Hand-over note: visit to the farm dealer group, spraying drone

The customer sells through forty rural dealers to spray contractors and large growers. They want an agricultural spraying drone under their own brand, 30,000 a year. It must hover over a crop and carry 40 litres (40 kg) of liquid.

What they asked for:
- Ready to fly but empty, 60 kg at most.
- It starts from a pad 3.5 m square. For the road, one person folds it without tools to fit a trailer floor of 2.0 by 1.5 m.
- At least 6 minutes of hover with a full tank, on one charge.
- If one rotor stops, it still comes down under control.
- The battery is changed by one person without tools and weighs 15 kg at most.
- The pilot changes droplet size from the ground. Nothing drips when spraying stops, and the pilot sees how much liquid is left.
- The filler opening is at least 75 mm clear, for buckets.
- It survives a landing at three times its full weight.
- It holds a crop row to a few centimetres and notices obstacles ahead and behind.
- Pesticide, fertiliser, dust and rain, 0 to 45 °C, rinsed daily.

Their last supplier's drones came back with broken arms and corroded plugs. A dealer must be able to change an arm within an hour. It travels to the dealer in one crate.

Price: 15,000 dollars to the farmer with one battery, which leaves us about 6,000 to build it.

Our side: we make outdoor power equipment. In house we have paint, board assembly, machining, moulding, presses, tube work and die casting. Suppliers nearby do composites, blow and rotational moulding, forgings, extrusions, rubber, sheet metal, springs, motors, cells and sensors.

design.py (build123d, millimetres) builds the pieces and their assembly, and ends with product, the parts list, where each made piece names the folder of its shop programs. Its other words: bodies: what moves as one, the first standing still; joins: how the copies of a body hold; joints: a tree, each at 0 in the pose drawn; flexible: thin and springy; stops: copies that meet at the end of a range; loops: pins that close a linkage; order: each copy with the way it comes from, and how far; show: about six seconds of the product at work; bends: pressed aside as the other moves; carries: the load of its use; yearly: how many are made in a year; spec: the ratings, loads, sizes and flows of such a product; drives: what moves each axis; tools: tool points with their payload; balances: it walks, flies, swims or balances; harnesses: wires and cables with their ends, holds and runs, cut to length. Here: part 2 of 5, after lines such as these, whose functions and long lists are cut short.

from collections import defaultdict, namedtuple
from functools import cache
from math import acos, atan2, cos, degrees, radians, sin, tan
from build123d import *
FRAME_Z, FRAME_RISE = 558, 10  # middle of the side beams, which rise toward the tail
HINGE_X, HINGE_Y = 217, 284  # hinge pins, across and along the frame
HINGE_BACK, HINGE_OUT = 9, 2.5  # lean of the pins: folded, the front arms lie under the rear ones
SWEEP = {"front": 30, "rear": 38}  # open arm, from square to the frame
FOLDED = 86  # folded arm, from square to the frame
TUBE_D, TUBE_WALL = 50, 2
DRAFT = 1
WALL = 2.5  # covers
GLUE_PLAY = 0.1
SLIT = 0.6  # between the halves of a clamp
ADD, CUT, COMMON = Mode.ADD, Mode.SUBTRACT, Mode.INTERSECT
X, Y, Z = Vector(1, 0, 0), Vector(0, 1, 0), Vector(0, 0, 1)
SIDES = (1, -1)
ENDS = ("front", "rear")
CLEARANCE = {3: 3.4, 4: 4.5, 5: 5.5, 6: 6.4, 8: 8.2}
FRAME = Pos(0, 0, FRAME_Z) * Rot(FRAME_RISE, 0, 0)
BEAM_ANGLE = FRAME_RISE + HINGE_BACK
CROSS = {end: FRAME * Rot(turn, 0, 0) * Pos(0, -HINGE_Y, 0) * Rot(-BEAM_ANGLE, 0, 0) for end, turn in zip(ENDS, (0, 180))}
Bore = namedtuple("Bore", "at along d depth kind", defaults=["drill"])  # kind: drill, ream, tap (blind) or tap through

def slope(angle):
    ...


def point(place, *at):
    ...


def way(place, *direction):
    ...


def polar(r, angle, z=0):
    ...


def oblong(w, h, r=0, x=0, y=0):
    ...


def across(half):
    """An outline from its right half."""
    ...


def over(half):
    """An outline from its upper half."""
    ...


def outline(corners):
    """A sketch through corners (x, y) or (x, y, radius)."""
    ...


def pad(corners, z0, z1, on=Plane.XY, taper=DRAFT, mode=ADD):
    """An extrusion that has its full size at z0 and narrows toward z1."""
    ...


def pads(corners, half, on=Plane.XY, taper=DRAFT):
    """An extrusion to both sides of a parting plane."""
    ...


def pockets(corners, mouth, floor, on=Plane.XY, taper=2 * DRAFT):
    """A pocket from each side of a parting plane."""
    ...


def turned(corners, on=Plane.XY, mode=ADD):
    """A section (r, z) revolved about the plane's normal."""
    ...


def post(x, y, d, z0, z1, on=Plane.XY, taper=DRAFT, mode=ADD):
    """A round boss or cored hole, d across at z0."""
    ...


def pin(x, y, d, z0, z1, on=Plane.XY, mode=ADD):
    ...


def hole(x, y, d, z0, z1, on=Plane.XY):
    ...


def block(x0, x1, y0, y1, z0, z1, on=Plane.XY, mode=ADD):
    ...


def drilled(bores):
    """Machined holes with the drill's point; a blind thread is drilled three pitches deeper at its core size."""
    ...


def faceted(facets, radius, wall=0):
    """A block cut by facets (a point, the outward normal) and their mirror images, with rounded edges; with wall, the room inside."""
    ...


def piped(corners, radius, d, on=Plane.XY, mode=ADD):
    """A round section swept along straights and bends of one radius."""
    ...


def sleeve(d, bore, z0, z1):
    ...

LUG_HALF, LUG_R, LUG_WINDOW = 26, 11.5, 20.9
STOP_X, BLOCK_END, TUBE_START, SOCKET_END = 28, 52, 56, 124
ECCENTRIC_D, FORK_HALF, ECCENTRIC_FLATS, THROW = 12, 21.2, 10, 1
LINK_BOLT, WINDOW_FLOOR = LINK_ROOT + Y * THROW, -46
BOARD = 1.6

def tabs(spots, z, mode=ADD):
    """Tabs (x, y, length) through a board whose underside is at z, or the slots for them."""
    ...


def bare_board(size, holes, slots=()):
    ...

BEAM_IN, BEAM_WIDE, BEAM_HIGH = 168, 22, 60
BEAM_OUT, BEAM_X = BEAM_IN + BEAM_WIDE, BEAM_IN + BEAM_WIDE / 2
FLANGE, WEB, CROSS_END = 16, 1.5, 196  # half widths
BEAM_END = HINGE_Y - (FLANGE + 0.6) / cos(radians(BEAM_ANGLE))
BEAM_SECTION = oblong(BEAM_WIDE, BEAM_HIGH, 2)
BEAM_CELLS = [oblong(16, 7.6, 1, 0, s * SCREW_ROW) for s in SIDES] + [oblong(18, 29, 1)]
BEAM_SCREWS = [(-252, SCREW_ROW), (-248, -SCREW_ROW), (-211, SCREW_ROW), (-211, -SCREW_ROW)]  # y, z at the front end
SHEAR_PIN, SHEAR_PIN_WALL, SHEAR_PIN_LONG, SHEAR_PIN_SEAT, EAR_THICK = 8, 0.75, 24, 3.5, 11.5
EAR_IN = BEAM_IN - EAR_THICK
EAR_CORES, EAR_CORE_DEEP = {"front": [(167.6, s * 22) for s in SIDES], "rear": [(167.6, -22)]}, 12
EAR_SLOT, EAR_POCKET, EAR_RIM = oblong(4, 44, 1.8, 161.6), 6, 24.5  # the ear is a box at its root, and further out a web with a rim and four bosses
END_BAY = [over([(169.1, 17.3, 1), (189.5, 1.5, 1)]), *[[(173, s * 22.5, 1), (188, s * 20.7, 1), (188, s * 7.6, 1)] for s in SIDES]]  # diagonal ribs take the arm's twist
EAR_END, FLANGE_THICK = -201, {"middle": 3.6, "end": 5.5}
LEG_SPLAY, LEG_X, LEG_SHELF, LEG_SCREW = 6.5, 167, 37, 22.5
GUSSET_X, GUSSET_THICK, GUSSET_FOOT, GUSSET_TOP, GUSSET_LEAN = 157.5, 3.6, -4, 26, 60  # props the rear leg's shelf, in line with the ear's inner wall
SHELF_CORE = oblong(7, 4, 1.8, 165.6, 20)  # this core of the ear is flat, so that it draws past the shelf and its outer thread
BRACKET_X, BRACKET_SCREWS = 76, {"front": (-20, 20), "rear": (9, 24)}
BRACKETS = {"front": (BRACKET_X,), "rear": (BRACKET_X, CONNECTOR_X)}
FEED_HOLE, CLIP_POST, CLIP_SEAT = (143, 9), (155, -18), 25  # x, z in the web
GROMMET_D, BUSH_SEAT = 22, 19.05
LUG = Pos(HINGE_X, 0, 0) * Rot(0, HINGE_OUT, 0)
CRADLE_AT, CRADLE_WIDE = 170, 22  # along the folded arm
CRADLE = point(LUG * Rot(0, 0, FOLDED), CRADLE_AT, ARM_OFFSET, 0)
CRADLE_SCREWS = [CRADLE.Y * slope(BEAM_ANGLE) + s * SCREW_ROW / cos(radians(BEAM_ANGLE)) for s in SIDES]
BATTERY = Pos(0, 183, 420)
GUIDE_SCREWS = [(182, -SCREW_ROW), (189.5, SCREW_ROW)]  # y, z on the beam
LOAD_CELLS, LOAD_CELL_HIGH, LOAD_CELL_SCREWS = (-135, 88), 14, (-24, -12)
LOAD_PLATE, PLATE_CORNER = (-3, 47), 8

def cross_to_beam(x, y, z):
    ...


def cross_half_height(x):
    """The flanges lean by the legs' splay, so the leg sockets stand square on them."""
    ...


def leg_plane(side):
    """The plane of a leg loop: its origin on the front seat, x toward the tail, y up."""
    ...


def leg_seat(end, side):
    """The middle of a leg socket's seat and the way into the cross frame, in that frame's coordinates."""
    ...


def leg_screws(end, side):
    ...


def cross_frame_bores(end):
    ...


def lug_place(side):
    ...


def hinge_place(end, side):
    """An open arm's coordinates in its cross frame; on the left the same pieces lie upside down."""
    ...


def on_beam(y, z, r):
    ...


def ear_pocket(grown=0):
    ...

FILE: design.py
@cache
def cross_frame_casting(end):
    def swept(x, y, r):
        return (*tuple(Vector(x, y).rotate(Axis.Z, -SWEEP[end]))[:2], r)

    def bay(*ends):
        return over([(x, cross_half_height(x) - FLANGE_THICK["end" if x > 150 else "middle"], 2.5) for x in ends])

    with BuildPart() as lug:
        pad([(-34.3, 0), (-34, 13), (12, 13, 12), (13.5, 0), swept(STOP_X, -22, 2), swept(STOP_X, -60, 6.5), swept(15, -60, 6), (-27, -26, 12), (-34, -14)], -30, 30, taper=0)
        pad(over([(20, LUG_HALF + 0.05), (0, LUG_HALF + 0.4), (-70, LUG_HALF - 0.8)]), -50, 20, Plane.YZ, 0, COMMON)
        pad(oblong(140, 2 * LUG_WINDOW), 66, 3.3, Plane.XZ, 1.2, CUT)
        pad(oblong(140, 2 * LUG_WINDOW - 2), -16, -3.3, Plane.XZ, 2, CUT)
        pin(0, 0, 2 * LUG_R, -23, 23)
    with BuildPart() as half:
        pads(over([(-10, cross_half_height(0)), (110, cross_half_height(0)), (CROSS_END, cross_half_height(CROSS_END))]), FLANGE, Plane.XZ)
        add(LUG * lug.part)
        for s in SIDES:
            post(HINGE_X, 0, 9.5, s * 28, 0, mode=CUT)
        for x0, x1 in ((1.5, 59), (62, 107), (110, 165.5)):
            pockets(bay(x0, x1), FLANGE, WEB, Plane.XZ)
        for corners in END_BAY:
            pockets(corners, FLANGE + 14, WEB, Plane.XZ, 0.6)
        pockets(oblong(7, 38, 0, CROSS_END, 1), FLANGE, 2, Plane.XZ)
        pad(oblong(7, 43, 0, CROSS_END), -FLANGE, -2, Plane.XZ, 2, CUT)
        with BuildPart(mode=Mode.PRIVATE) as ear:
            pad([(0, -29), (FLANGE + 2, -28.5, 6), on_beam(EAR_END, -29.5, 6), on_beam(EAR_END, 29.5, 6), (FLANGE, 36.7, 2), (FLANGE - 2, 29), (-1, 28), (-1, -25)], 150, 180, Plane.YZ, 0)
            pad([(EAR_IN - 0.8, -2), (EAR_IN - 0.9, 0), (EAR_IN, 90), (BEAM_IN + 0.2, 90), (BEAM_IN + 1.1, 0), (BEAM_IN + 1, -2)], -40, 60, taper=0, mode=COMMON)
        add(ear.part)
        with BuildPart(mode=Mode.PRIVATE) as hollow:
            pad(ear_pocket(), BEAM_IN + 1.5, BEAM_IN - EAR_POCKET, Plane.YZ, 3)
            for y, z, _ in (on_beam(*at, 0) for at in BEAM_SCREWS):
                post(y, z, 14.6, BEAM_IN - EAR_POCKET - 1, BEAM_IN + 2, Plane.YZ, 3, CUT)
                post(y, z, 4.6, BEAM_IN + 1.5, EAR_IN + 2, Plane.YZ, 2)
        add(hollow.part, mode=CUT)
        pad(EAR_SLOT, 2, 1 - FLANGE, Plane.XZ, mode=CUT)
        for x in BRACKETS[end]:
            for z in BRACKET_SCREWS[end]:
                post(x, z, 12, 0, FLANGE + 0.5, Plane.XZ, 2)
                post(x, z, 5.4, FLANGE + 0.5, -WEB, Plane.XZ, 1.4, CUT)
        post(*CLIP_POST, 7.6, 0, CLIP_SEAT, Plane.XZ)
        if end == "front":
            for at, inward in leg_screws(end, 1):
                turned([(0, 1), (4.8, 1), (4.8, 14), (0, 17)], Plane(at, x_dir=inward.cross(Y), z_dir=inward))
        else:
            at, inward = leg_seat(end, 1)
            shelf = Plane(at, x_dir=Y, z_dir=inward)
            with BuildPart(mode=Mode.PRIVATE) as seat:
                pad(over([(-17, 28, 8), (LEG_SHELF, 30)]), -2, 9, shelf, 0)
                split(bisect_by=Plane(at - inward * 0.4, z_dir=inward + Y * slope(0.7)))
                split(bisect_by=Plane(at + inward * 6, z_dir=inward - Y * slope(0.8)), keep=Keep.BOTTOM)
            add(seat.part)
            with BuildPart(mode=Mode.PRIVATE) as gusset:
                pad(oblong(GUSSET_THICK, 2 * GUSSET_TOP, 0, GUSSET_X), 0, LEG_SHELF + FLANGE, Plane.XZ)
                split(bisect_by=Plane(Z * GUSSET_FOOT, z_dir=Y.rotate(Axis.X, GUSSET_LEAN)))
            add(gusset.part)
            pad(SHELF_CORE, FLANGE, -EAR_CORE_DEEP, Plane.XZ, mode=CUT)
        for x, z in EAR_CORES[end]:
            turned([(0, 56), (3.4, 56), (2.95, FLANGE), (2.45, -EAR_CORE_DEEP), (0, -EAR_CORE_DEEP)], Plane.XZ.shift_origin((x, 0, z)), CUT)
        hole(*FEED_HOLE, GROMMET_D, -WEB, WEB, Plane.XZ)
        split(bisect_by=Plane.YZ)
        mirror(about=Plane.YZ)
    return half.part


def cross_frame(end):
    with BuildPart() as part:
        add(cross_frame_casting(end))
        for side in SIDES:
            block(side * BEAM_IN, side * (BEAM_IN + 5), FLANGE + 0.3, 95, -40, 60, mode=CUT)
            block(-56, 56, -70, WINDOW_FLOOR, -FORK_HALF, FORK_HALF, Plane(lug_place(side)), CUT)
            lug = Plane(hinge_place(end, side))
            for s in SIDES:
                hole(0, 0, BUSH_SEAT, s * LUG_HALF, s * (LUG_HALF + 2), lug)
            if end == "rear":
                at, inward = leg_seat(end, side)
                block(-25, LEG_SHELF - FLANGE - 0.3, -34, 34, 0, -3, Plane(at, x_dir=Y, z_dir=inward), CUT)
        drilled(cross_frame_bores(end))
    return part.part


def make_front_cross_frame():
    return cross_frame("front")


def make_rear_cross_frame():
    return cross_frame("rear")


BEAM_BORES = [
    *[Bore((BEAM_WIDE / 2, s * y, s * z), -X, SHEAR_PIN, BEAM_WIDE + 1) for y, z in BEAM_SCREWS for s in SIDES],
    *[Bore(cross_to_beam(0, CRADLE.Y, z) * s + X * BEAM_WIDE / 2, -X, CLEARANCE[4], BEAM_WIDE + 1) for z in CRADLE_SCREWS for s in SIDES],
    *[Bore((BEAM_WIDE / 2, y, z), -X, CLEARANCE[4], BEAM_WIDE + 1) for y, z in GUIDE_SCREWS],
    *[Bore((0, y + s * step, BEAM_HIGH / 2), -Z, 4, 7, "tap through") for y, s in zip(LOAD_CELLS, SIDES) for step in LOAD_CELL_SCREWS],
]


def make_side_beam():
    with BuildPart() as part:
        with BuildSketch(Plane.XZ):
            add(outline(BEAM_SECTION))
            for cell in BEAM_CELLS:
                add(outline(cell), mode=CUT)
        extrude(amount=HINGE_Y + 10, both=True)
        for s in SIDES:
            split(bisect_by=Plane((0, s * BEAM_END, 0), z_dir=Y.rotate(Axis.X, -BEAM_ANGLE) * s), keep=Keep.BOTTOM)
        drilled(BEAM_BORES)
    return part.part


def make_shear_pin():
    r, bore = SHEAR_PIN / 2, SHEAR_PIN / 2 - SHEAR_PIN_WALL
    with BuildPart() as part:
        turned([(bore, 0), (r - 0.2, 0), (r, 0.7), (r, SHEAR_PIN_LONG - 0.7), (r - 0.2, SHEAR_PIN_LONG), (bore, SHEAR_PIN_LONG)])
        block(-0.2, 0.2, 0, SHEAR_PIN, 0, SHEAR_PIN_LONG, mode=CUT)
    return part.part


CRADLE_PLATE, CRADLE_LIP = 5, 22
CRADLE_BORES = [Bore((BEAM_OUT + CRADLE_PLATE - CRADLE.X, z - CRADLE.Z, 0), -X, CLEARANCE[4], 6) for z in CRADLE_SCREWS]


@cache
def arm_cradle_moulding():
    """A springy C of 70 Shore D, whose lips close 3 mm behind the folded tube on each side; the tube crosses it at a slant."""
    back, top = BEAM_OUT - CRADLE.X, CRADLE_SCREWS[0] - CRADLE.Z + 9
    r = TUBE_D / 2 / sin(radians(FOLDED)) + CRADLE_WIDE / 2 * (slope(90 - FOLDED) - slope(DRAFT))
    with BuildPart() as part:
        pads([(back, top, 2), (back, 20, 3), (-34, -4, 10), (-28, -33, 22), (4, -32.5, 20), (15, -29, 4), (23, -33, 2), (25, -28, 2), (25, 28, 2), (23, 33, 2), (15, 29, 4), (4, 32.5, 20), (-14, 33, 10),
              (back + CRADLE_PLATE, 31, 2), (back + CRADLE_PLATE, top, 2)], CRADLE_WIDE / 2)
        turned([(0, -12), (r + 12 * slope(DRAFT), -12), (r, 0), (r + 12 * slope(DRAFT), 12), (0, 12)], mode=CUT)
        pockets(over([(3, CRADLE_LIP), (15, CRADLE_LIP), (28, 29)]), CRADLE_WIDE / 2, 0, Plane(Rot(0, 0, -HINGE_OUT)), DRAFT)
        pockets([(back + 4, 27, 1.5), (back + 4, 20.5, 1.5), (-30, -1, 1.5), (-26, 15, 8), (-15, 28, 1.5)], CRADLE_WIDE / 2, 1.5)
    return part.part


def make_arm_cradle():
    with BuildPart() as part:
        add(arm_cradle_moulding())
        drilled(CRADLE_BORES)
    return part.part


# The guides' edges and runners follow the draft of the battery's case, so the play closes as the battery comes home
GUIDE_X, GUIDE_WIDE, GUIDE_LONG, GUIDE_TOP, GUIDE_PLAY = 135, 56, 230, 235, 0.2
PACK_WIDE, PACK_DEEP, PACK_STEP, PACK_DRAFT = 269, 140, 0.3, 0.6


def guide_place(side):
    """z from the battery toward the beam; the left guide is the mirror image of the right."""
    return Plane(point(BATTERY, side * GUIDE_X, 0, GUIDE_TOP - GUIDE_LONG / 2), x_dir=Y * side, z_dir=X * side).location


def guide_posts(side):
    return [point(guide_place(side).inverse() * FRAME, 0, y, z) for y, z in GUIDE_SCREWS]


def guide_half(z):
    return GUIDE_WIDE / 2 + (GUIDE_TOP - z) * slope(PACK_DRAFT)


def battery_guide(side):
    top, runner = GUIDE_LONG / 2, PACK_WIDE / 2 - PACK_STEP + GUIDE_PLAY - GUIDE_X
    with BuildPart() as part:
        for s in SIDES:
            pad(oblong(2.6, GUIDE_LONG - 2, 0, s * 9), 0, -4, taper=3)
        split(bisect_by=Plane((0, top, runner), z_dir=Z.rotate(Axis.X, PACK_DRAFT)))
        pad(across([(guide_half(GUIDE_TOP - GUIDE_LONG), -top, 5), (guide_half(GUIDE_TOP), top, 5)]), 0, 8)
        with GridLocations(18, 22.8, 3, 10):
            pad(oblong(16, 20.8), 8, 2.5, taper=2, mode=CUT)
        for at in guide_posts(side):
            post(at.X, at.Y, 10.5, 1, BEAM_IN - GUIDE_X)
            post(at.X, at.Y, 3.5, BEAM_IN - GUIDE_X, 16, taper=0.6, mode=CUT)
            post(at.X, at.Y, 6, 0, 16, mode=CUT)
    return part.part


def make_right_battery_guide():
    return battery_guide(1)


def make_left_battery_guide():
    return battery_guide(-1)


def make_load_cell():
    with BuildPart() as part:
        pad([(-30, 0), (-6, 0), (-6, 1.5), (30, 1.5), (30, LOAD_CELL_HIGH), (14, LOAD_CELL_HIGH), (14, 9), (-30, 9)], -9, 9, Plane.YZ, 0)
        half, (heel, toe) = BEAM_WIDE / 2, LOAD_PLATE
        pad(across([(half, heel), (half, toe - PLATE_CORNER), (half - PLATE_CORNER, toe)]), 10, LOAD_CELL_HIGH, taper=0)
        hole(4, 5.2, 4.5, -9, 9, Plane.YZ)
        for y in LOAD_CELL_SCREWS:
            hole(0, y, CLEARANCE[4], 0, 9)
    return part.part


CLIP_BAND = 1.2


def clip_eye(d):
    return Vector(d / 2 + CLIP_BAND + 3.5, 0, d / 2 + CLIP_BAND)


def p_clip(d):
    eye = clip_eye(d)
    with BuildPart() as part:
        pad([(-4.5, -5, 3), (eye.X - 1, -5), (eye.X - 1, 5), (-4.5, 5, 3)], 0, 2 * CLIP_BAND, taper=0)
        pin(eye.X, eye.Z, d + 2 * CLIP_BAND, -5, 5, Plane.XZ)
        hole(eye.X, eye.Z, d, -5, 5, Plane.XZ)
        hole(0, 0, CLEARANCE[3], 0, 3)
    return part.part


TIE_MOUNTS, HOSE_MOUNT, MOUNT_HIGH = {"front": -174, "rear": -20, "last": 135}, 216, 4.4  # along the beams


def make_tie_mount():
    with BuildPart() as part:
        pad(oblong(19, 19, 2), 0, 1.6, taper=0)
        pad(oblong(9, 6), 0, MOUNT_HIGH, taper=0)
        block(-2.8, 2.8, -4, 4, 1.6, 3.4, mode=CUT)
    return part.part


def make_feed_grommet():
    with BuildPart() as part:
        turned(over([(8, WEB + 2), (GROMMET_D / 2 + 1.2, WEB + 2, 1), (GROMMET_D / 2 + 1.2, WEB), (GROMMET_D / 2, WEB)]))
    return part.part


# ---------------------------------------------------------------- landing gear

LEG_D, LEG_WALL, LEG_BEND, BAR_D, BAR_WALL = 25.4, 1.6, 55, 19.05, 1.5
FOOT_Z, FOOT_SOLE, FOOT_LONG = 18, 17, 26
LEG_CORNERS = [(-345, 150), (-322, FOOT_Z), (-205, FOOT_Z), (-95, 97), (220, 97), (322, FOOT_Z), (440, FOOT_Z), (452, 150)]  # y, z
BAR_Z = {"front": 228, "rear": 230}
LEG_TOP, LEG_MOUTH, LEG_BOLT, LEG_FLANGE = 14, 64, 46, 6  # down from the seat
LEG_SEAT = LEG_D + 0.08
LEG_SOCKET_D, TEE_WALL, TEE_REACH, BAR_START = 34, 3, 62, 18


@cache
def leg_points():
    """Seat, corners and seat of a loop, in its plane."""
    plane = Plane(leg_plane(1))
    spots = [plane.intersect(Axis((0, y, z), X)) for y, z in LEG_CORNERS] + [point(CROSS["rear"], leg_seat("rear", 1)[0])]
    return [Vector()] + [Vector(*tuple(plane.to_local_coords(p))[:2]) for p in spots]


def leg_top(end):
    """In the loop's plane: origin on the seat, z up the leg, x across the plane."""
    seat, knee = leg_points()[:2] if end == "front" else leg_points()[:-3:-1]
    return Plane(seat, x_dir=Z, z_dir=seat - knee).location


def leg_path():
    return [point(leg_top("front"), Z * -LEG_TOP), *leg_points()[1:-1], point(leg_top("rear"), Z * -LEG_TOP)]


def make_leg_loop():
    with BuildPart() as part:
        piped(leg_path(), LEG_BEND, LEG_D)
        piped(leg_path(), LEG_BEND, LEG_D - 2 * LEG_WALL, mode=CUT)
        for end in ENDS:
            at = point(leg_top(end), Z * -LEG_BOLT)
            hole(at.X, at.Y, 5.1, -LEG_D, LEG_D)
    return part.part


def leg_flange(end):
    """A socket's top face, in the socket's coordinates."""
    return Plane((0, 0, 0), x_dir=X, z_dir=way(leg_top(end).inverse(), Y))


def leg_socket_bores(end):
    return [Bore(X * s * LEG_SCREW, -leg_flange(end).z_dir, CLEARANCE[5], LEG_FLANGE + 1) for s in SIDES] + [Bore((LEG_SOCKET_D / 2, 0, -LEG_BOLT), -X, 5.1, LEG_SOCKET_D)]


@cache
def leg_socket_casting(end):
    with BuildPart() as part:
        pad(across([(16, -18.5, 8), (29, -8, 5), (29, 8, 5), (16, 18.5, 8)]), 12, -20, taper=0.55)
        split(bisect_by=leg_flange(end).offset(-LEG_FLANGE))
        post(0, 0, LEG_SOCKET_D, 12, -LEG_MOUTH)
        split(bisect_by=leg_flange(end), keep=Keep.BOTTOM)
        post(0, 0, LEG_D - 0.3, -LEG_MOUTH, -LEG_TOP, taper=0.8, mode=CUT)
        post(0, 0, 21, -LEG_TOP - 1, 12, taper=1.5, mode=CUT)
    return part.part


def leg_socket(end):
    with BuildPart() as part:
        add(leg_socket_casting(end))
        r = LEG_SEAT / 2
        turned([(0, -LEG_MOUTH), (r + 0.8, -LEG_MOUTH), (r, 0.8 - LEG_MOUTH), (r, -LEG_TOP), (0, -LEG_TOP)], mode=CUT)
        drilled(leg_socket_bores(end))
    return part.part


def make_front_leg_socket():
    return leg_socket("front")


def make_rear_leg_socket():
    return leg_socket("rear")


TEE_LEAN = 6.15  # between the lean of the front legs and that of the rear ones
TEE_LEG = Plane(Rot(0, 0, -TEE_LEAN) * Plane.XZ.location)
TEE_GRIP = 42
TEE_SCREWS = [(21, 28), (21, -26), (TEE_GRIP, 14.5), (TEE_GRIP, -14.5)]


def tee_place(end, side):
    """Origin on the leg, y up the leg, x toward the other leg."""
    top = leg_plane(side) * leg_top(end)
    up = way(top, Z)
    at = top.position + up * ((BAR_Z[end] - top.position.Z) / up.Z)
    normal = (X * -side).cross(up)
    return Plane(at, x_dir=up.cross(normal), z_dir=normal).location * Rot(0, 0, TEE_LEAN)


def bar_half_length(end):
    return tee_place(end, 1).position.X - BAR_START


def make_front_crossbar():
    return sleeve(BAR_D, BAR_D - 2 * BAR_WALL, -bar_half_length("front"), bar_half_length("front"))


def make_rear_crossbar():
    return sleeve(BAR_D, BAR_D - 2 * BAR_WALL, -bar_half_length("rear"), bar_half_length("rear"))


def tee_seats(mode):
    pin(0, 0, LEG_D, -40, 40, TEE_LEG, mode)
    r = BAR_D / 2
    turned([(0, 0), (r + 0.4, 0), (r, TEE_GRIP - 6), (r, TEE_GRIP + 6), (r + 0.3, TEE_REACH + 1), (0, TEE_REACH + 1)], Plane.YZ, mode)


def tee_half(side):
    with BuildPart() as part:
        pin(0, 0, LEG_D + 2 * TEE_WALL, -36, 36, TEE_LEG)
        pin(0, 0, BAR_D + 2 * TEE_WALL, 0, TEE_REACH, Plane.YZ)
        pad([(8, 33), (25, 33, 4), (44, 20, 4), (TEE_REACH, 20, 2), (TEE_REACH, -20, 2), (44, -20, 4), (25, -32, 4), (4, -32)], 0, side * TEE_WALL)
        for x, y in TEE_SCREWS:
            if side < 0:
                post(x, y, 8, 0, -10.6)
            post(x, y, 4 if side > 0 else 2.9, side * 10.6, 0, taper=0.6, mode=CUT)
            if side > 0:
                post(x, y, 7.8, 16, TEE_WALL, mode=CUT)
        tee_seats(CUT)
        split(bisect_by=Plane(Z * side * SLIT / 2, z_dir=Z * side))
    return part.part


def make_tee_screw_half():
    return tee_half(1)


def make_tee_boss_half():
    return tee_half(-1)


FOOT_EAR, FOOT_BOLT = 4.5, 20
FOOT_BORES = [Bore((FOOT_EAR, FOOT_BOLT, 0), -X, CLEARANCE[3], 10)]


@cache
def foot_moulding():
    r = LEG_D / 2
    with BuildPart() as part:
        pads(across([(13, -FOOT_SOLE, 4), (17, 2, 14), (12, 13, 10), (FOOT_EAR, 15.5, 1), (FOOT_EAR, 25, 2)]), FOOT_LONG / 2, taper=0.6)
        turned([(0, -14), (r + 0.15, -14), (r, 0), (r + 0.15, 14), (0, 14)], mode=CUT)
        pockets(oblong(2.4, 20, 0, 0, 18), FOOT_LONG / 2, 0, taper=0.6)
    return part.part


def make_foot():
    with BuildPart() as part:
        add(foot_moulding())
        drilled(FOOT_BORES)
    return part.part


# ---------------------------------------------------------------- tank
# Frame coordinates: y along the side beams, z = 0 on their middle.

TANK_WALL, TANK_ROUND = 2.8, 20
SHOULDER, TANK_TOP, TANK_FRONT, TANK_BACK = BEAM_HIGH / 2 + LOAD_CELL_HIGH, 183, -222, 106
NECK_AT, NECK_D, NECK_TOP, NECK_PITCH = (128, 20), 100, 213.5, 3
NECK_HIGH, NECK_LIP, STUB_D = 28, 3, 92
THREAD_RELIEF = {2: 3, 3: 5}  # the threads of necks and caps are chased after moulding
SUMP_Y, SUMP_Z, SUMP_LEAN = -17, -340, 30
UPRIGHT = (0, 1, -slope(FRAME_RISE))  # a rear wall that is plumb when the drone stands
TANK_UPPER = [
    ((204, 20, 100), (1, -0.02, 0)), ((204, 20, 100), (1, 0.035, 0)), ((0, 0, SHOULDER), (0, 0, -1)),
    ((0, 20, TANK_TOP), (0, -0.05, 1)), ((0, 20, TANK_TOP), (0, 0.18, 1)), ((0, -135, 162), (0, -0.55, 1)), ((0, TANK_FRONT, 90), (0, -1, 0)),
    ((198, 20, 164), (1, -0.08, 0.8)), ((182, -205, 90), (1, -1, 0.1)), ((180, -150, 140), (1, -0.62, 1)), ((0, 158, 60), UPRIGHT), ((196, 150, 100), (1, 1, 0)),
]
TANK_LOWER = [
    ((139, SUMP_Y, 0), (1, -0.02, 0)), ((139, SUMP_Y, 0), (1, 0.02, 0)), ((0, 0, 90), (0, 0, 1)), ((0, TANK_FRONT + 24, 0), (0, -1, 0)),
    ((0, -198, -175), (0, -1, -0.55)), ((0, SUMP_Y, SUMP_Z), (0, -0.5, -1)), ((0, SUMP_Y, SUMP_Z), (0, 1, -slope(SUMP_LEAN))), ((0, TANK_BACK - 4, 0), UPRIGHT),
    ((122, -190, 0), (1, -1, 0)), ((139, SUMP_Y, -215), (1, -0.02, -0.14)),
]
BATTERY_RECESS = [((0, TANK_BACK + 3, 0), tuple(-v for v in UPRIGHT)), ((146, 130, 100), (1, -0.3, 0))]
TANK_DENT = [((0, TANK_BACK - 8, 0), tuple(-v for v in UPRIGHT)), ((50, TANK_BACK, 0), (1, -0.8, 0.8 * slope(FRAME_RISE))), ((0, TANK_BACK, 92), (0, -0.6, -1))]
TANK_GROOVE, TANK_PANELS = [((0, 0, TANK_TOP - 6), (0, 0, -1)), ((48, 0, 0), (1, 0, 0))], [(3.5, 28), (7, 62)]
# A step under the shoulder lies between the corners of the four load plates and centres the tank
TANK_STEP = [
    *[((BEAM_X - 1, SUMP_Y, 0), (1, s * 0.02, 0)) for s in SIDES], ((0, 0, SHOULDER - 11.5), (0, 0, -1)), ((0, 0, 70), (0, 0, 1)), ((0, -150, 0), (0, -1, 0)), ((0, 95, 0), (0, 1, 0)),
    *[((BEAM_IN + PLATE_CORNER - 4.6, y + s * LOAD_PLATE[1], 0), (1, -s, 0)) for y, s in zip(LOAD_CELLS, SIDES)],
]
PUMPS = Plane((0, SUMP_Y, SUMP_Z), x_dir=-X, z_dir=(0, 1, -slope(SUMP_LEAN))).location * Pos(0, 44)  # on the sump's rear wall, at the outlet
TANK_BORES = [Bore(PUMPS.position, -way(PUMPS, Z), 25, 6)]


def tank_panel(x, inset):
    """A raised V that stiffens each flank."""
    apex = (0, SUMP_Y, SUMP_Z + 1.6 * inset)
    flank = [((x, SUMP_Y, 0), (1, s * 0.02, 0)) for s in SIDES] + [((x, SUMP_Y, -215), (1, -0.02, -0.14))]
    return flank + [((0, 0, -18 - inset), (0, 0, 1)), ((0, inset - 190, 0), (0, -1, 0)), ((0, TANK_BACK - 6 - inset, 0), UPRIGHT), (apex, (0, -0.7, -1)), (apex, (0, 1, -slope(SUMP_LEAN)))]


@cache
def tank_body(wall=0):
    with BuildPart() as lower:
        add(faceted(TANK_LOWER, TANK_ROUND, wall))
        add(faceted(TANK_STEP, 6, wall))
        fillet(lower.edges(Select.NEW), 4 + wall)
    with BuildPart() as part:
        add(faceted(TANK_UPPER, TANK_ROUND, wall))
        add(faceted(BATTERY_RECESS, 10, -wall), mode=CUT)
        fillet(part.edges(Select.NEW), 7 - wall)
        add(lower.part)
        fillet(part.edges(Select.NEW), 3 + wall)
        pin(*NECK_AT, STUB_D - 2 * wall, 150, NECK_TOP + 30)
        fillet(part.edges(Select.NEW), 2 + wall)
        add(faceted(TANK_GROOVE, 24, -wall), mode=CUT)
        add(faceted(TANK_DENT, 8, -wall), mode=CUT)
        for proud, inset in TANK_PANELS:
            add(faceted(tank_panel(139 + proud, inset), 12, wall))
    return part.part


def make_tank():
    with BuildPart() as part:
        add(tank_body())
        add(tank_body(TANK_WALL), mode=CUT)
        split(bisect_by=Plane.XY.offset(NECK_TOP - NECK_LIP), keep=Keep.BOTTOM)
        drilled(TANK_BORES)
    return part.part


def chased(d, pitch, mouth, long):
    """Takes a moulded neck down to its thread's crest and relief."""
    relief, root = mouth - long + THREAD_RELIEF[pitch], d / 2 - 0.6 * pitch
    turned([(d / 2, mouth), (d / 2, relief), (root, relief), (root, mouth - long), (d / 2 + 3, mouth - long), (d / 2 + 3, mouth)], mode=CUT)


@cache
def filler_neck_moulding():
    """Spin-welded onto the tank's stub; z = 0 on its rim."""
    r, stub = NECK_D / 2, STUB_D / 2
    with BuildPart() as part:
        turned([(stub - TANK_WALL, 0), (r + 0.2, 0), (r + 0.45, 6 - NECK_HIGH), (r + 1.4, 6 - NECK_HIGH), (r + 1.5, -NECK_HIGH), (stub + 0.4, -NECK_HIGH), (stub + 0.1, -NECK_LIP), (stub - TANK_WALL, -NECK_LIP)])
    return part.part


def make_filler_neck():
    with BuildPart() as part:
        add(filler_neck_moulding())
        chased(NECK_D, NECK_PITCH, 0, NECK_HIGH - 6)
    return part.part


CAP_SKIRT, CAP_GASKET, GASKET_FREE, FOAM_FREE, CAP_ROOF, CAP_R = 20, 2, 2.4, 3, 5, NECK_D / 2 + 12
# Air comes in through six holes in the cap's crown; the umbrella under them lifts at 5 mbar of suction, and liquid presses it shut
CROWN_UNDER, CROWN_TOP, BREATHER_STEM, BREATHER_HOLE, BREATHER_RING, UMBRELLA_D = 10.5, 13, 5, 3, 7, 22


@cache
def tank_cap_moulding():
    """z = 0 on the neck's rim."""
    r, roof, mouth, stem = NECK_D / 2, CAP_ROOF, CAP_GASKET - CAP_SKIRT, BREATHER_STEM / 2
    with BuildPart() as part:
        with PolarLocations(0, 4, 20):
            pad(oblong(16, 4, 1, r + 1), roof, CROWN_TOP, taper=4)
        turned([(stem, CROWN_UNDER), (12.4, CROWN_UNDER), (12.8, CAP_GASKET + 2), (39.5, CAP_GASKET + 2), (41.5, CAP_GASKET), (r - 2.1, CAP_GASKET), (r - 1.85, mouth), (r + 1.9, mouth),
                (r + 2.2, CAP_GASKET), (CAP_R - 2.6, CAP_GASKET), (CAP_R - 2.3, mouth + 1), (CAP_R - 0.4, mouth + 1), (CAP_R, roof), (42.5, roof), (40.5, roof + 2),
                (15.4, roof + 2, 1), (15, CROWN_TOP, 2), (stem, CROWN_TOP)])
        with PolarLocations(BREATHER_RING, 6):
            hole(0, 0, BREATHER_HOLE, CROWN_UNDER, CROWN_TOP)
    return part.part


def make_tank_cap():
    with BuildPart() as part:
        add(tank_cap_moulding())
        hole(0, 0, NECK_D, CAP_GASKET - CAP_SKIRT, CAP_GASKET)
    return part.part


def make_cap_gasket():
    return sleeve(NECK_D - 0.4, NECK_D - 14, 0, FOAM_FREE)


def make_breather_valve():
    """z = 0 on its seat, which only the rim of the umbrella touches."""
    r, stem, top = UMBRELLA_D / 2, BREATHER_STEM / 2, CROWN_TOP - CROWN_UNDER
    with BuildPart() as part:
        turned([(0, -2.4), (4, -2.2), (r, -0.5), (r, 0.15), (r - 1, 0.15), (stem, -1.2), (stem, top), (stem + 0.6, top), (stem - 0.6, top + 2), (0, top + 2)])
    return part.part


# ---------------------------------------------------------------- pumps
# On the sump's wall: x across, y up the wall, z out of it. A pump's own z runs outward along its axis.

PUMP_Z, PUMP_X, PLATE = 42, 34, 3
STEM_D, STEM_PITCH, STEM_THREAD, STEM_TOP, INLET_D = 42, 2, 15, 92, 24
STEM_ROOM = [(0, PLATE), (16.9, PLATE), (17.75, STEM_TOP), (0, STEM_TOP)]
METER_Y, METER_SEAT, METER_SCREWS = 66, 26, [(s * 24, 97) for s in SIDES]
MODULE_Y, MODULE_SEAT, MODULE_SCREWS = 128, 11, [(s * 42, 128) for s in SIDES]
HOOD_TOP, HOOD_SCREWS = 82, [(s * 24, 34) for s in SIDES]
PUMP_MOTOR_D, PUMP_END, PUMP_CLIP = 48, 94, 98
CLIP_SCREWS, CLIP_TOP = [(s * PUMP_CLIP, clip_eye(PUMP_MOTOR_D).X) for s in SIDES], PUMP_Z - clip_eye(PUMP_MOTOR_D).Z
MANIFOLD_POSTS = [(METER_SCREWS, METER_SEAT), (MODULE_SCREWS, MODULE_SEAT), (HOOD_SCREWS, 40), (CLIP_SCREWS, CLIP_TOP)]

# Each O-ring rides in, greased, on its spigot, through a lead-in to ISO 3601-2; a collar as long as the lead-in keeps it in the plain bore
SEAL_LEAD, SEAL_LEAD_ANGLE, SEAL_BLEND, SEAL_EDGE, COLLAR_PLAY = 1.5, 18, 1, 0.2, 0.15


def seal_mouth(r, z):
    """The section of a bore's lead-in, from the plain bore out through the face at z."""
    rim = r + SEAL_LEAD * slope(SEAL_LEAD_ANGLE)
    return [(r, z - SEAL_LEAD, SEAL_BLEND), (rim, z, SEAL_EDGE), (rim + 2 * SEAL_EDGE, z), (rim + 2 * SEAL_EDGE, z + 1), (0, z + 1)]


BRANCH_D, INLET_SEAL, INLET_BORE = 33, 2.8, INLET_D / 2 + 1.6
INLET_FLOOR, INLET_COLLAR = PUMP_X - SEAL_LEAD - INLET_SEAL, INLET_BORE - COLLAR_PLAY
BRANCH_ROOM = [(0, 8), (INLET_D / 2 - 0.05, 8), (INLET_D / 2 + 0.2, INLET_FLOOR), (INLET_BORE, INLET_FLOOR), *seal_mouth(INLET_BORE + 0.03, PUMP_X)]
VOLUTE_D, VOLUTE_TOP, OUTLET_Z, OUTLET_D, OUTLET_END = 52, 32, 20, 14, 52
VOLUTE = [
    (0, -10), (INLET_D / 2 - 0.6, -10), (INLET_D / 2 - 0.09, -9), (INLET_D / 2, -SEAL_LEAD), (INLET_COLLAR, -SEAL_LEAD), (INLET_COLLAR, 0),
    (14.6, 0), (14.7, 9, 1), (27.4, 9, 4), (28.4, VOLUTE_TOP), (0, VOLUTE_TOP),
]
SEAL_DEEP = 2.6  # groove for a 2 mm O-ring
SEAL_FLOOR = VOLUTE_TOP - SEAL_LEAD - SEAL_DEEP
PUMP_SCREWS = [polar(33, 45 + 90 * k) for k in range(4)]
# The spindle stands between a spider in the inlet and the wall; the impeller's bush runs on it between two thrust washers
SPINDLE_D, SPINDLE_Z, SPINDLE_LONG, SPINDLE_FLAT, SPIDER_Z, SPIDER_TOP = 4, 13.9, 24, 1.5, 2, 18.5
THRUST, IMPELLER_BUSH = 1, 11


@cache
def manifold_moulding():
    """Hot-plate welded round the tank's outlet; its stem holds the strainer and feeds both pumps."""
    branch = Plane.YZ.shift_origin((0, 0, PUMP_Z))
    with BuildPart() as part:
        pad(across([(30, -24, 8), (48, 20, 6), (PUMP_CLIP + 7, 20, 5), (PUMP_CLIP + 7, 38, 5), (52, 50, 8), (52, 138, 8)]), 0, PLATE)
        post(0, 0, STEM_D + 2, 0, STEM_TOP, taper=0.55)
        for s in SIDES:
            post(0, 0, BRANCH_D, 0, s * PUMP_X, branch)
        for (x, y0), (_, y1) in zip(HOOD_SCREWS, METER_SCREWS):
            pad(oblong(3, y1 - y0, 0, x, (y0 + y1) / 2), PLATE, METER_SEAT)
        for spots, top in MANIFOLD_POSTS:
            for x, y in spots:
                post(x, y, 8, PLATE, top, taper=0.7)
                post(x, y, 2.4, top, top - 8, taper=0.55, mode=CUT)
                post(x, y, 4.8, 0, top - 8, taper=0.55, mode=CUT)
        turned(STEM_ROOM, mode=CUT)
        hole(0, 0, 25, 0, PLATE)
        for s in SIDES:
            turned([(r, s * x, *blend) for r, x, *blend in BRANCH_ROOM], branch, CUT)
    return part.part


def make_manifold():
    with BuildPart() as part:
        add(manifold_moulding())
        chased(STEM_D, STEM_PITCH, STEM_TOP, STEM_THREAD)
    return part.part


def make_strainer():
    with BuildPart() as part:
        add(sleeve(30, 26, PLATE, STEM_TOP + 2))
        with PolarLocations(0, 6):
            for z in (10, 37, 64):
                block(11, 17, -5.5, 5.5, z, z + 23, mode=CUT)
    return part.part


@cache
def drain_cap_moulding():
    with BuildPart() as part:
        with PolarLocations(0, 6):
            pad(oblong(7, 6, 2.8, STEM_D / 2 + 2.5), 5, -11)
        post(0, 0, STEM_D + 4.6, 5, -11)
        post(0, 0, STEM_D - 2.5, -11, 2, mode=CUT)
    return part.part


def make_drain_cap():
    with BuildPart() as part:
        add(drain_cap_moulding())
        hole(0, 0, STEM_D, -11, 2)
    return part.part


def make_drain_gasket():
    return sleeve(STEM_D - 0.4, 32, 0, GASKET_FREE)


def make_pump_housing():
    outlet, r = Plane.XZ.shift_origin((0, 0, OUTLET_Z)), VOLUTE_D / 2
    with BuildPart() as part:
        turned(VOLUTE)
        turned([(0, 0), (OUTLET_D / 2 + 0.6, 0), (OUTLET_D / 2, 8 - OUTLET_END), (OUTLET_D / 2, -OUTLET_END), (0, -OUTLET_END)], outlet)
        with PolarLocations(0, 4, 45):
            pad(oblong(7, 4.4, 0, 29.5), VOLUTE_TOP, VOLUTE_TOP - 8)
        for at in PUMP_SCREWS:
            post(at.X, at.Y, 7, VOLUTE_TOP, VOLUTE_TOP - 8)
            post(at.X, at.Y, 2.45, VOLUTE_TOP - 8, VOLUTE_TOP, taper=0.55, mode=CUT)
        turned([(0, -10), (10, -10), (9.8, SPIDER_Z), (10.4, 12, 2), (r - 1.8, 12, 1.5), (r - 1.5, SEAL_FLOOR), (r, SEAL_FLOOR), *seal_mouth(r, VOLUTE_TOP)], mode=CUT)
        post(0, 0, 9.6, -OUTLET_END, -20, outlet, mode=CUT)
        with PolarLocations(0, 3):
            pad(oblong(9, 2.2, 0, 6.8), SPIDER_Z, 9)
        post(0, 0, 8.4, SPIDER_Z, SPIDER_TOP)
        hole(0, 0, SPINDLE_D + 0.1, SPINDLE_Z, SPIDER_TOP)
        post(0, 0, 4, SPIDER_Z, SPINDLE_Z - 2, mode=CUT)
    return part.part


def o_ring(middle):
    with BuildPart() as part:
        Torus(middle / 2, 1)
    return part.part


def make_pump_spindle():
    with BuildPart() as part:
        add(make_dowel(SPINDLE_D, SPINDLE_LONG))
        block(SPINDLE_FLAT, 3, -3, 3, SPINDLE_LONG - 4.2, SPINDLE_LONG, mode=CUT)
    return part.part


def make_pump_wall():
    """Shuts the wet side off from the motor; z = 0 on the housing."""
    r, collar, tip = VOLUTE_D / 2 - 1.65, VOLUTE_D / 2 - COLLAR_PLAY, -SEAL_LEAD - 3
    with BuildPart() as part:
        pad(oblong(57, 57, 5), 0, 2)
        turned([(r - 1.5, 0), (collar, 0), (collar, -SEAL_LEAD), (r, -SEAL_LEAD), (r, tip + 0.6), (r - 0.5, tip), (r - 1.4, tip)])
        post(0, 0, 8, 2, 8)
        hole(0, 0, SPINDLE_D + 0.1, 0, 6.2)
        block(SPINDLE_FLAT + 0.05, 3, -2, 2, 2, 6.2)
        for at in PUMP_SCREWS:
            hole(at.X, at.Y, 3.2, 0, 2)
    return part.part


def make_impeller_magnet():
    with BuildPart() as part:
        bore = SPINDLE_D / 2 + 0.03
        turned([(bore, 0), (16.5, 0), (16.5, -1.2), (18, -1.2), (18, -4.5), (4, -4.5), (4, -IMPELLER_BUSH), (bore, -IMPELLER_BUSH)])
        for s in SIDES:
            block(s * 16.8, s * 19, -9, 9, -5, 0, mode=CUT)
    return part.part


def make_impeller():
    """z = 0 on its back. It is moulded over the magnet, whose stepped rim and flats key it."""
    with BuildPart() as part:
        with PolarLocations(0, 7):
            pad([(8, -1), (15, 0.5), (20, 5.5), (18.7, 6.8), (14.1, 2.2), (7.6, 0.8)], -7, -17.8)
        turned([(3, 0), (21.5, 0), (21.3, -7), (5.8, -7, 1), (5.6, 1 - IMPELLER_BUSH), (3, 1 - IMPELLER_BUSH)])
        add(make_impeller_magnet(), mode=CUT)
    return part.part


def make_pump_motor():
    """z = 0 on the pump's wall."""
    r, end = PUMP_MOTOR_D / 2, PUMP_END - VOLUTE_TOP - 2
    with BuildPart() as part:
        pad(oblong(57, 57, 5), 0, 4, taper=0)
        turned([(0, 4), (r + 2, 4), (r + 2, 16), (r, 18), (r, end, 3), (0, end)])
        turned([(0, 0), (20, 0), (20, 12), (4.05, 12), (4.05, 50), (0, 50)], mode=CUT)
        for at in PUMP_SCREWS:
            hole(at.X, at.Y, 3.2, 0, 4)
    return part.part


def make_pump_rotor():
    with BuildPart() as part:
        turned([(6, 1), (18, 1), (18, 5.5), (8, 5.5), (8, 9), (6, 9), (6, 11.95), (4, 11.95), (4, 49.95), (0, 49.95), (0, 7), (6, 7)])
    return part.part


METER_HALF, BARB = 66, 10


def make_flow_meter():
    """Both pump outlets plug into its sealed sockets from below; the hoses leave at the sides."""
    port = PUMP_X + OUTLET_Z
    with BuildPart() as part:
        pad(oblong(2 * METER_HALF, 44, 6, 0, METER_Y), METER_SEAT, METER_SEAT + 32, taper=0)
        for x, y in METER_SCREWS:
            pad(oblong(12, 18, 4, x, y - 4), METER_SEAT, METER_SEAT + 3, taper=0)
            hole(x, y, 3.2, METER_SEAT, METER_SEAT + 3)
        pin(METER_Y + 6, PUMP_Z, 7, -METER_HALF - BARB, METER_HALF + BARB, Plane.YZ)
        for s in SIDES:
            hole(s * port, PUMP_Z, OUTLET_D + 0.2, -40, -OUTLET_END, Plane.XZ)
            piped([(s * port, 45), (s * port, METER_Y + 6), (s * 80, METER_Y + 6)], 8, 5, Plane.XY.offset(PUMP_Z), CUT)
    return part.part


def make_tank_module():
    with BuildPart() as part:
        pad(oblong(96, 14, 4, 0, MODULE_Y), MODULE_SEAT, MODULE_SEAT + 3, taper=0)
        pad(oblong(72, 34, 4, 0, MODULE_Y), MODULE_SEAT, MODULE_SEAT + 18, taper=0)
        for x, y in MODULE_SCREWS:
            hole(x, y, 3.2, MODULE_SEAT, MODULE_SEAT + 3)
    return part.part


HOOD_RIM = 56
HOOD = [((0, 0, HOOD_TOP), (0, 0, 1)), ((138, 0, HOOD_RIM), (1, 0, 0.3)), ((0, 104, HOOD_RIM), (0, 1, 0.4)), ((138, 40, HOOD_RIM), (1, 0.7, 0.4)), ((0, -40, HOOD_RIM), (0, -1, 0.1))]
HOOD_EDGES = (4, 103.4)


def make_pump_hood():
    with BuildPart() as part:
        add(faceted(HOOD, 8))
        add(faceted(HOOD, 8, 2.2), mode=CUT)
        block(-200, 200, *HOOD_EDGES, HOOD_RIM, 100, mode=COMMON)
        hole(0, 0, STEM_D + 14, 70, 90)
        pad(oblong(96, 42, 2, 0, 66), HOOD_TOP, HOOD_TOP - 0.5, taper=20, mode=CUT)
        for x, y in HOOD_SCREWS:
            post(x, y, 12, HOOD_TOP - 1, 40)
            post(x, y, 8.4, HOOD_TOP, 43, mode=CUT)
            hole(x, y, 3.2, 40, 44)
    return part.part


# ---------------------------------------------------------------- nose, in frame coordinates

NOSE_SEAM, NOSE_SPLIT, NOSE_FACE, NOSE_BACK, BELLY_BACK, BELLY = 8, -412, -436, -230, -326, -40
SPINE_TOP, RADAR_Y, RADAR_D, RADAR_HIGH = 90, -362, 72, 112
CHIN = ((0, NOSE_FACE, -8), (0, -1, -0.7))
NOSE = [
    ((186, -300, NOSE_SEAM), (1, -0.06, 0.14)), ((186, -300, NOSE_SEAM), (1, -0.06, -0.14)), ((178, -300, 54), (1, -0.08, 1)), ((0, -300, 74), (0.04, -0.06, 1)),
    ((0, NOSE_FACE, 0), (0, -1, 0)), ((0, NOSE_FACE, 50), (0, -1, 1.2)), CHIN, ((0, 0, BELLY), (0, 0, -1)), ((168, -300, -28), (1, -0.1, -1)),
]
FLANK = ((50, RADAR_Y, SPINE_TOP), (0.5, -0.04, 0.87))
SPINE = [
    ((0, 0, SPINE_TOP), (0, 0, 1)), FLANK, ((0, -410, SPINE_TOP), (0, -0.5, 1)), ((0, -464, 60), (0, -1, 0.15)), ((32, -466, 40), (0.55, -1, 0.12)),
    ((0, -468, 20), (0, -1, -1.3)), ((106, -400, 0), (1, -0.06, 0)), ((0, 0, -12), (0, 0, -1)),
]
GATE_FLAT = {"top": 184.8, "bottom": 183.8}  # half widths where the gates are trimmed
NOSE_NOTCH = (-348, 42)  # y, z: clear of the hinges
NOSE_TOP_SIDE = [(NOSE_SPLIT, NOSE_SEAM), (NOSE_NOTCH[0], NOSE_SEAM), (NOSE_NOTCH[0] + 4, NOSE_NOTCH[1], 6), (0, NOSE_NOTCH[1]), (0, 120), (NOSE_SPLIT, 120)]
NOSE_SCREWS = [(s * 150, y, z) for s in SIDES for y, z in ((-362, 47), (-398, 45))]
RADAR_SCREWS = [Vector(0, RADAR_Y) + polar(28, 90 + 120 * k) for k in range(3)]
LAMP_X, LAMP_SCREWS, STEREO_X, STEREO_Z, STEREO_FACE = 152, (4, 36), 55, 36, -460
FRONT_BOLT_Z, BRACKET_TIP = -17, -410
GIMBAL, GIMBAL_SCREWS = Pos(0, -455, -66), [(s * 14, -396) for s in SIDES]
VENT_SCREW, VENT_THICK, CAMERA_HOLE = 37, 2, (-34, -402)
MEMBRANE = (20, 62, 0.3)  # behind vents and intakes: it passes air but no spray
INTAKE_X, INTAKE_Z, TONGUE_HALF, TONGUE_END = 115, -21, 128, -297  # the belly's tongue reaches under the cross frame
HUB = Pos(0, -372, -8)  # the distribution board
HUB_BOARD, HUB_SCREWS = (216, 96), [(s * BRACKET_X, y) for s in SIDES for y in (-26, 8, 42)]
BELLY_SCREWS, BRACKET_FOOT = [(s * BRACKET_X, y) for s in SIDES for y in (-346, -382)], -28


def vent_place(side):
    (x, y, z), (i, j, k) = FLANK
    out = Vector(side * i, j, k)
    return Plane((side * x, y, z), x_dir=Y.cross(out), z_dir=out).location * Pos(side * 24, 2)


def intake_place(side):
    """On the inside of the front cover."""
    chin = Plane(CHIN[0], z_dir=CHIN[1]).offset(-WALL)
    return Plane(chin.intersect(Axis((side * INTAKE_X, 0, INTAKE_Z), Y)), x_dir=X.cross(chin.z_dir), z_dir=chin.z_dir).location


@cache
def nose_body(wall=0):
    with BuildPart() as part:
        add(faceted(NOSE, 9, wall))
        add(faceted(SPINE, 7, wall))
        split(bisect_by=Plane((0, NOSE_BACK - wall, NOSE_NOTCH[1]), z_dir=Y.rotate(Axis.X, 2 * DRAFT)), keep=Keep.BOTTOM)
    return part.part


def standing(spots, inside):
    """Screw bosses that widen upward until they meet a cover's wall."""
    with BuildPart() as bosses:
        for x, y, z in spots:
            post(x, y, 6.4, z, z + 20, taper=-0.6)
            post(x, y, 2.45, z, z + 14, taper=0.55, mode=CUT)
        add(inside, mode=COMMON)
    add(bosses.part)


NOSE_TOP_BORES = [Bore(point(vent_place(s), 0, j * VENT_SCREW, 0), -way(vent_place(s), Z), 1.7, 7) for s in SIDES for j in SIDES]


@cache
def nose_top_moulding():
    with BuildPart() as part:
        add(nose_body())
        add(nose_body(WALL), mode=CUT)
        pad(NOSE_TOP_SIDE, -GATE_FLAT["top"], GATE_FLAT["top"], Plane.YZ, 0, COMMON)
        standing(NOSE_SCREWS, nose_body(WALL / 2))
        for bore in NOSE_TOP_BORES:
            turned([(0, 2), (5, 2), (2.6, 4.6), (0, 4.6)], Plane(bore.at, z_dir=bore.along))
        turned([(44, -1), (44.2, 2.5), (45.6, 2.5), (47.4, -1)], Plane((0, RADAR_Y - 1.5, SPINE_TOP)))
        for at in RADAR_SCREWS:
            hole(at.X, at.Y, CLEARANCE[3], 80, 95)
        hole(0, RADAR_Y, 24, 80, 95)
        for s in SIDES:
            at = vent_place(s).position
            pad(oblong(11, 56, 2, at.X, at.Y), 90, 66, taper=0, mode=CUT)
    return part.part


def make_nose_top_cover():
    with BuildPart() as part:
        add(nose_top_moulding())
        drilled(NOSE_TOP_BORES)
    return part.part


def wells(spots, floor):
    """Screw wells that rise from a lower cover's floor to the bosses of the upper one."""
    for x, y, top in spots:
        post(x, y, 14.4, floor + 1, top)
        post(x, y, 10.6, floor, top - WALL, mode=CUT)
        hole(x, y, 3.2, top - 3, top)


def make_nose_bottom_cover():
    with BuildPart() as part:
        add(nose_body())
        add(nose_body(WALL), mode=CUT)
        pad(across([(GATE_FLAT["bottom"], NOSE_SPLIT), (GATE_FLAT["bottom"], BELLY_BACK), (TONGUE_HALF, BELLY_BACK, 6), (TONGUE_HALF, TONGUE_END, 6)]), -60, NOSE_SEAM, taper=0, mode=COMMON)
        wells(NOSE_SCREWS, BELLY)
        for x, y in BELLY_SCREWS:
            post(x, y, 12, BELLY + 1, BRACKET_FOOT)
            post(x, y, 8, BELLY, BRACKET_FOOT - WALL, mode=CUT)
            hole(x, y, CLEARANCE[3], BELLY, 0)
        for x, y in GIMBAL_SCREWS:
            post(x, y, 6.6, BELLY + 1, BELLY + 9)
            hole(x, y, 2.3, BELLY, BELLY + 9)
        hole(*CAMERA_HOLE, 12, BELLY, BELLY + 3)
    return part.part


def make_nose_front_cover():
    with BuildPart() as room:
        add(nose_body(WALL))
        for s in SIDES:
            post(s * BRACKET_X, FRONT_BOLT_Z, 13, -BRACKET_TIP, 440, Plane.XZ, -DRAFT, CUT)
    with BuildPart() as part:
        add(nose_body())
        for s in SIDES:
            post(s * STEREO_X, STEREO_Z, 21, 438, -STEREO_FACE, Plane.XZ, 3)
        add(room.part, mode=CUT)
        split(bisect_by=Plane.XZ.offset(-NOSE_SPLIT))
        for s in SIDES:
            post(s * BRACKET_X, FRONT_BOLT_Z, 12, -NOSE_SPLIT, -BRACKET_TIP, Plane.XZ)
            post(s * BRACKET_X, FRONT_BOLT_Z, 9.6, 440, 4 - BRACKET_TIP, Plane.XZ, mode=CUT)
            hole(s * BRACKET_X, FRONT_BOLT_Z, CLEARANCE[4], 400, 420, Plane.XZ)
            post(s * STEREO_X, STEREO_Z, 15.2, 430, -STEREO_FACE - 3, Plane.XZ, mode=CUT)
            hole(s * STEREO_X, STEREO_Z, 12 + 2 * GLUE_PLAY, 450, 470, Plane.XZ)
            hole(s * LAMP_X, sum(LAMP_SCREWS) / 2, 12, 430, 440, Plane.XZ)
            for z in LAMP_SCREWS:
                hole(s * LAMP_X, z, CLEARANCE[3], 430, 440, Plane.XZ)
            pad(oblong(52, 8, 3, s * INTAKE_X, INTAKE_Z), 416, 434, Plane.XZ, mode=CUT)
    return part.part


def make_vent_membrane():
    with BuildPart() as part:
        pad(oblong(*MEMBRANE[:2], 3), 0, -MEMBRANE[2], taper=0)
    return part.part


def make_vent():
    with BuildPart() as part:
        pad(across(over([(4, VENT_SCREW + 4, 3), (10, 32, 2)])), 0, VENT_THICK, taper=5)
        with GridLocations(0, 6.4, 1, 9):
            pad([(-7, -3.4), (7, -0.6), (7, 3.4), (-7, 0.6)], VENT_THICK, 0, taper=5, mode=CUT)
        for s in SIDES:
            hole(0, s * VENT_SCREW, 2.4, 0, 3)
    return part.part


def make_radar_base():
    """z = 0 on the nose; the dome stands plumb."""
    with BuildPart() as part:
        turned([(0, -10), (45, -10), (RADAR_D / 2 + 1, 28), (0, 28)], Plane(Rot(-FRAME_RISE, 0, 0)))
        split(bisect_by=Plane.XY)
        for at in RADAR_SCREWS:
            hole(at.X, at.Y - RADAR_Y, 3, 0, 8)
    return part.part


def make_radar_dome():
    with BuildPart() as part:
        turned([(0, 28), (RADAR_D / 2 + 0.5, 28), (RADAR_D / 2 - 0.5, RADAR_HIGH, 5), (0, RADAR_HIGH)], Plane(Rot(-FRAME_RISE, 0, 0)))
    return part.part


def make_lamp():
    """z = 0 on the cover, y up."""
    with BuildPart() as part:
        pad(oblong(34, 68, 9), 0, 14, taper=6)
        for s in SIDES:
            hole(0, s * 16, 22, 8, 14)
            hole(0, s * (LAMP_SCREWS[1] - LAMP_SCREWS[0]) / 2, 3, 0, 7)
    return part.part


def make_lamp_lens():
    with BuildPart() as part:
        turned([(0, 8), (11, 8), (11, 14), (9.5, 14), (4, 10), (3, 12.5, 1.5), (0, 12.5)])
    return part.part


def make_stereo_camera():
    with BuildPart() as part:
        turned([(0, -1), (4, -1.5), (5, 0), (6, 0), (6, -3), (7, -3), (7, -28), (0, -28)])
    return part.part


GIMBAL_ARM = -32
GIMBAL_BORES = [Bore((GIMBAL_ARM, GIMBAL.position.Y + s * 7, GIMBAL.position.Z), -X, CLEARANCE[3], 5) for s in SIDES]


@cache
def gimbal_bracket_moulding():
    y, z = GIMBAL.position.Y, GIMBAL.position.Z
    with BuildPart() as part:
        pad(oblong(3.6, 30, 0, GIMBAL_ARM - 1.6, y), BELLY - 3, z - 14, taper=0.6)
        pad([(y - 18, BELLY), (y - 13, z - 13, 10), (y + 13, z - 13, 10), (y + 18, BELLY)], -50, GIMBAL_ARM + 5, Plane.YZ, 0, COMMON)
        pad([(22, -388, 4), (-22, -388, 4), (-22, y + 24, 4), (-37, y + 17, 2), (-37, y - 17, 2), (-21, y - 17, 3), (-21, y + 6, 4), (22, y + 6, 4)], BELLY, BELLY - 3)
        for x, spot in GIMBAL_SCREWS:
            hole(x, spot, 3.2, BELLY - 3, BELLY)
    return part.part


def make_gimbal_bracket():
    with BuildPart() as part:
        add(gimbal_bracket_moulding())
        drilled(GIMBAL_BORES)
    return part.part


def make_gimbal_motor():
    with BuildPart() as part:
        turned([(0, GIMBAL_ARM + 0.08), (13, GIMBAL_ARM + 0.08), (13, -19), (3.05, -19), (3.05, -28), (0, -28)], Plane.YZ)
        for s in SIDES:
            hole(s * 7, 0, 3, GIMBAL_ARM, GIMBAL_ARM + 6, Plane.YZ)
    return part.part


def make_gimbal_camera():
    with BuildPart() as part:
        pad(oblong(36, 32, 7), -17, 17, Plane.YZ, 0)
        turned([(0, -27.95), (3, -27.95), (3, -18.9), (11, -18.9), (11, -17), (0, -17)], Plane.YZ)
        turned([(0, 16), (11, 16), (11, 24), (9, 24), (7, 22), (0, 23)], Plane.XZ)
    return part.part


# Modules on the distribution board
MODULE_X, MODULE_AT, MODULE_CASE, MODULE_BOARD, MODULE_SCREW, MODULE_LIFT = 46, 14, (44, 66), (38, 60), 25, 6
MODULE_GAP, MODULE_FOAM = 1, 1.5  # the gasket, squeezed and free
MODULE_TOP, MODULE_VENT_Y, MODULE_VENT_D, MODULE_MEMBRANE_D = 18, 16, 3, 8  # the case breathes through a membrane, so that the barometer reads the outside air
MODULE_HOLES = [(0, s * MODULE_SCREW) for s in SIDES]
MODULE_BORES = [Bore((x, y, MODULE_LIFT + BOARD), Z, 3, 8, "tap") for x, y in MODULE_HOLES]
HUB_HOLES = HUB_SCREWS + [(k * MODULE_X, MODULE_AT + y) for k in (-1, 0, 1) for _, y in MODULE_HOLES]
STUD_X, STUD_PITCH, STUD_SEAT, LUG_THICK = 97, 16, 6, 1
HUB_STUDS = {"arm": 30, "feed": -14}
COAX_JACK, COAX_HIGH = {"front": (87, 8), "rear": (87, -2)}, 9.6  # SMA
STUD_TABS, BLADE_TABS = [(0, s * STUD_PITCH / 2, 10) for s in SIDES], [(s * 20, 0, 28) for s in SIDES]


def coax_jack(end, side):
    return side * COAX_JACK[end][0], COAX_JACK[end][1]


def stud_slots(rows):
    return [(s * STUD_X, row + y, long) for s in SIDES for row in rows.values() for _, y, long in STUD_TABS]


def blade_slots(y):
    return [(x, y, long) for x, _, long in BLADE_TABS]


def module_rim(inset):
    return oblong(MODULE_CASE[0] - 2 * inset, MODULE_CASE[1] - 2 * inset, 4 - inset)


MODULE_GASKET = [module_rim(-0.7), module_rim(2.3)]


def gasket(rims, thick):
    with BuildPart() as part:
        for rim, mode in zip(rims, (ADD, CUT)):
            pad(rim, 0, thick, taper=0, mode=mode)
    return part.part


def make_module_gasket():
    return gasket(MODULE_GASKET, MODULE_FOAM)


@cache
def module_case_casting():
    with BuildPart() as part:
        pad(module_rim(0), MODULE_GAP, MODULE_TOP)
        pad(module_rim(1.8), MODULE_GAP, 16, taper=2, mode=CUT)
        for x in (-18, -13, -8, 8, 13, 18):
            pad(oblong(2, 56, 0, x), MODULE_TOP, 23, taper=3)
        for x, y in MODULE_HOLES:
            post(x, y, 7, 16, MODULE_LIFT + BOARD, taper=2)
            post(x, y, 7, MODULE_TOP, 21, taper=3)
        post(0, MODULE_VENT_Y, MODULE_VENT_D, 16, MODULE_TOP, taper=4, mode=CUT)
    return part.part


def make_module_case():
    with BuildPart() as part:
        add(module_case_casting())
        drilled(MODULE_BORES)
    return part.part


def make_module_membrane():
    with BuildPart() as part:
        pin(0, 0, MODULE_MEMBRANE_D, 0, MEMBRANE[2])
    return part.part


def make_distribution_board():
    return bare_board(HUB_BOARD, HUB_HOLES, stud_slots(HUB_STUDS))


def make_avionics_board():
    return bare_board(MODULE_BOARD, MODULE_HOLES)


def make_radio_board():
    return bare_board(MODULE_BOARD, MODULE_HOLES)


def make_spray_board():
    return bare_board(MODULE_BOARD, MODULE_HOLES)


LINK_MODULE, LINK_PAD = (33, 27, 3.5), (24, 24, 6)  # the pad carries the video link's heat to its case


def slab(long, wide, thick):
    with BuildPart() as part:
        pad(oblong(long, wide, 1), 0, thick, taper=0)
    return part.part


def make_stacking_header():
    """Its two ends are the spacers that the module's screws pass through."""
    with BuildPart() as part:
        pad(oblong(6.5, 2 * MODULE_SCREW + 7, 3), 0, MODULE_LIFT, taper=0)
        for x, y in MODULE_HOLES:
            hole(x, y, 3.2, 0, MODULE_LIFT)
    return part.part


def make_stud_terminal():
    with BuildPart() as part:
        pad(oblong(14, 30, 2), 0, STUD_SEAT, taper=0)
        tabs(STUD_TABS, -BOARD)
        for s in SIDES:
            pin(0, s * STUD_PITCH / 2, 5, STUD_SEAT, STUD_SEAT + 9)
    return part.part


def make_stud_cap():
    """z = 0 under the nut"""
    with BuildPart() as part:
        turned([(0, 8.4), (4.4, 8.4), (4.4, 1), (5.4, 1), (5.4, 9.4, 1.5), (0, 9.4)])
    return part.part


# ---------------------------------------------------------------- tail
# Tail coordinates: level, from the middle of the rear cross frame.

TAIL_SEAM, TAIL_FLOOR, TAIL_LEDGE, CHANNEL_Z, CHANNEL_HALF = 12, -44, 42, 50, 76
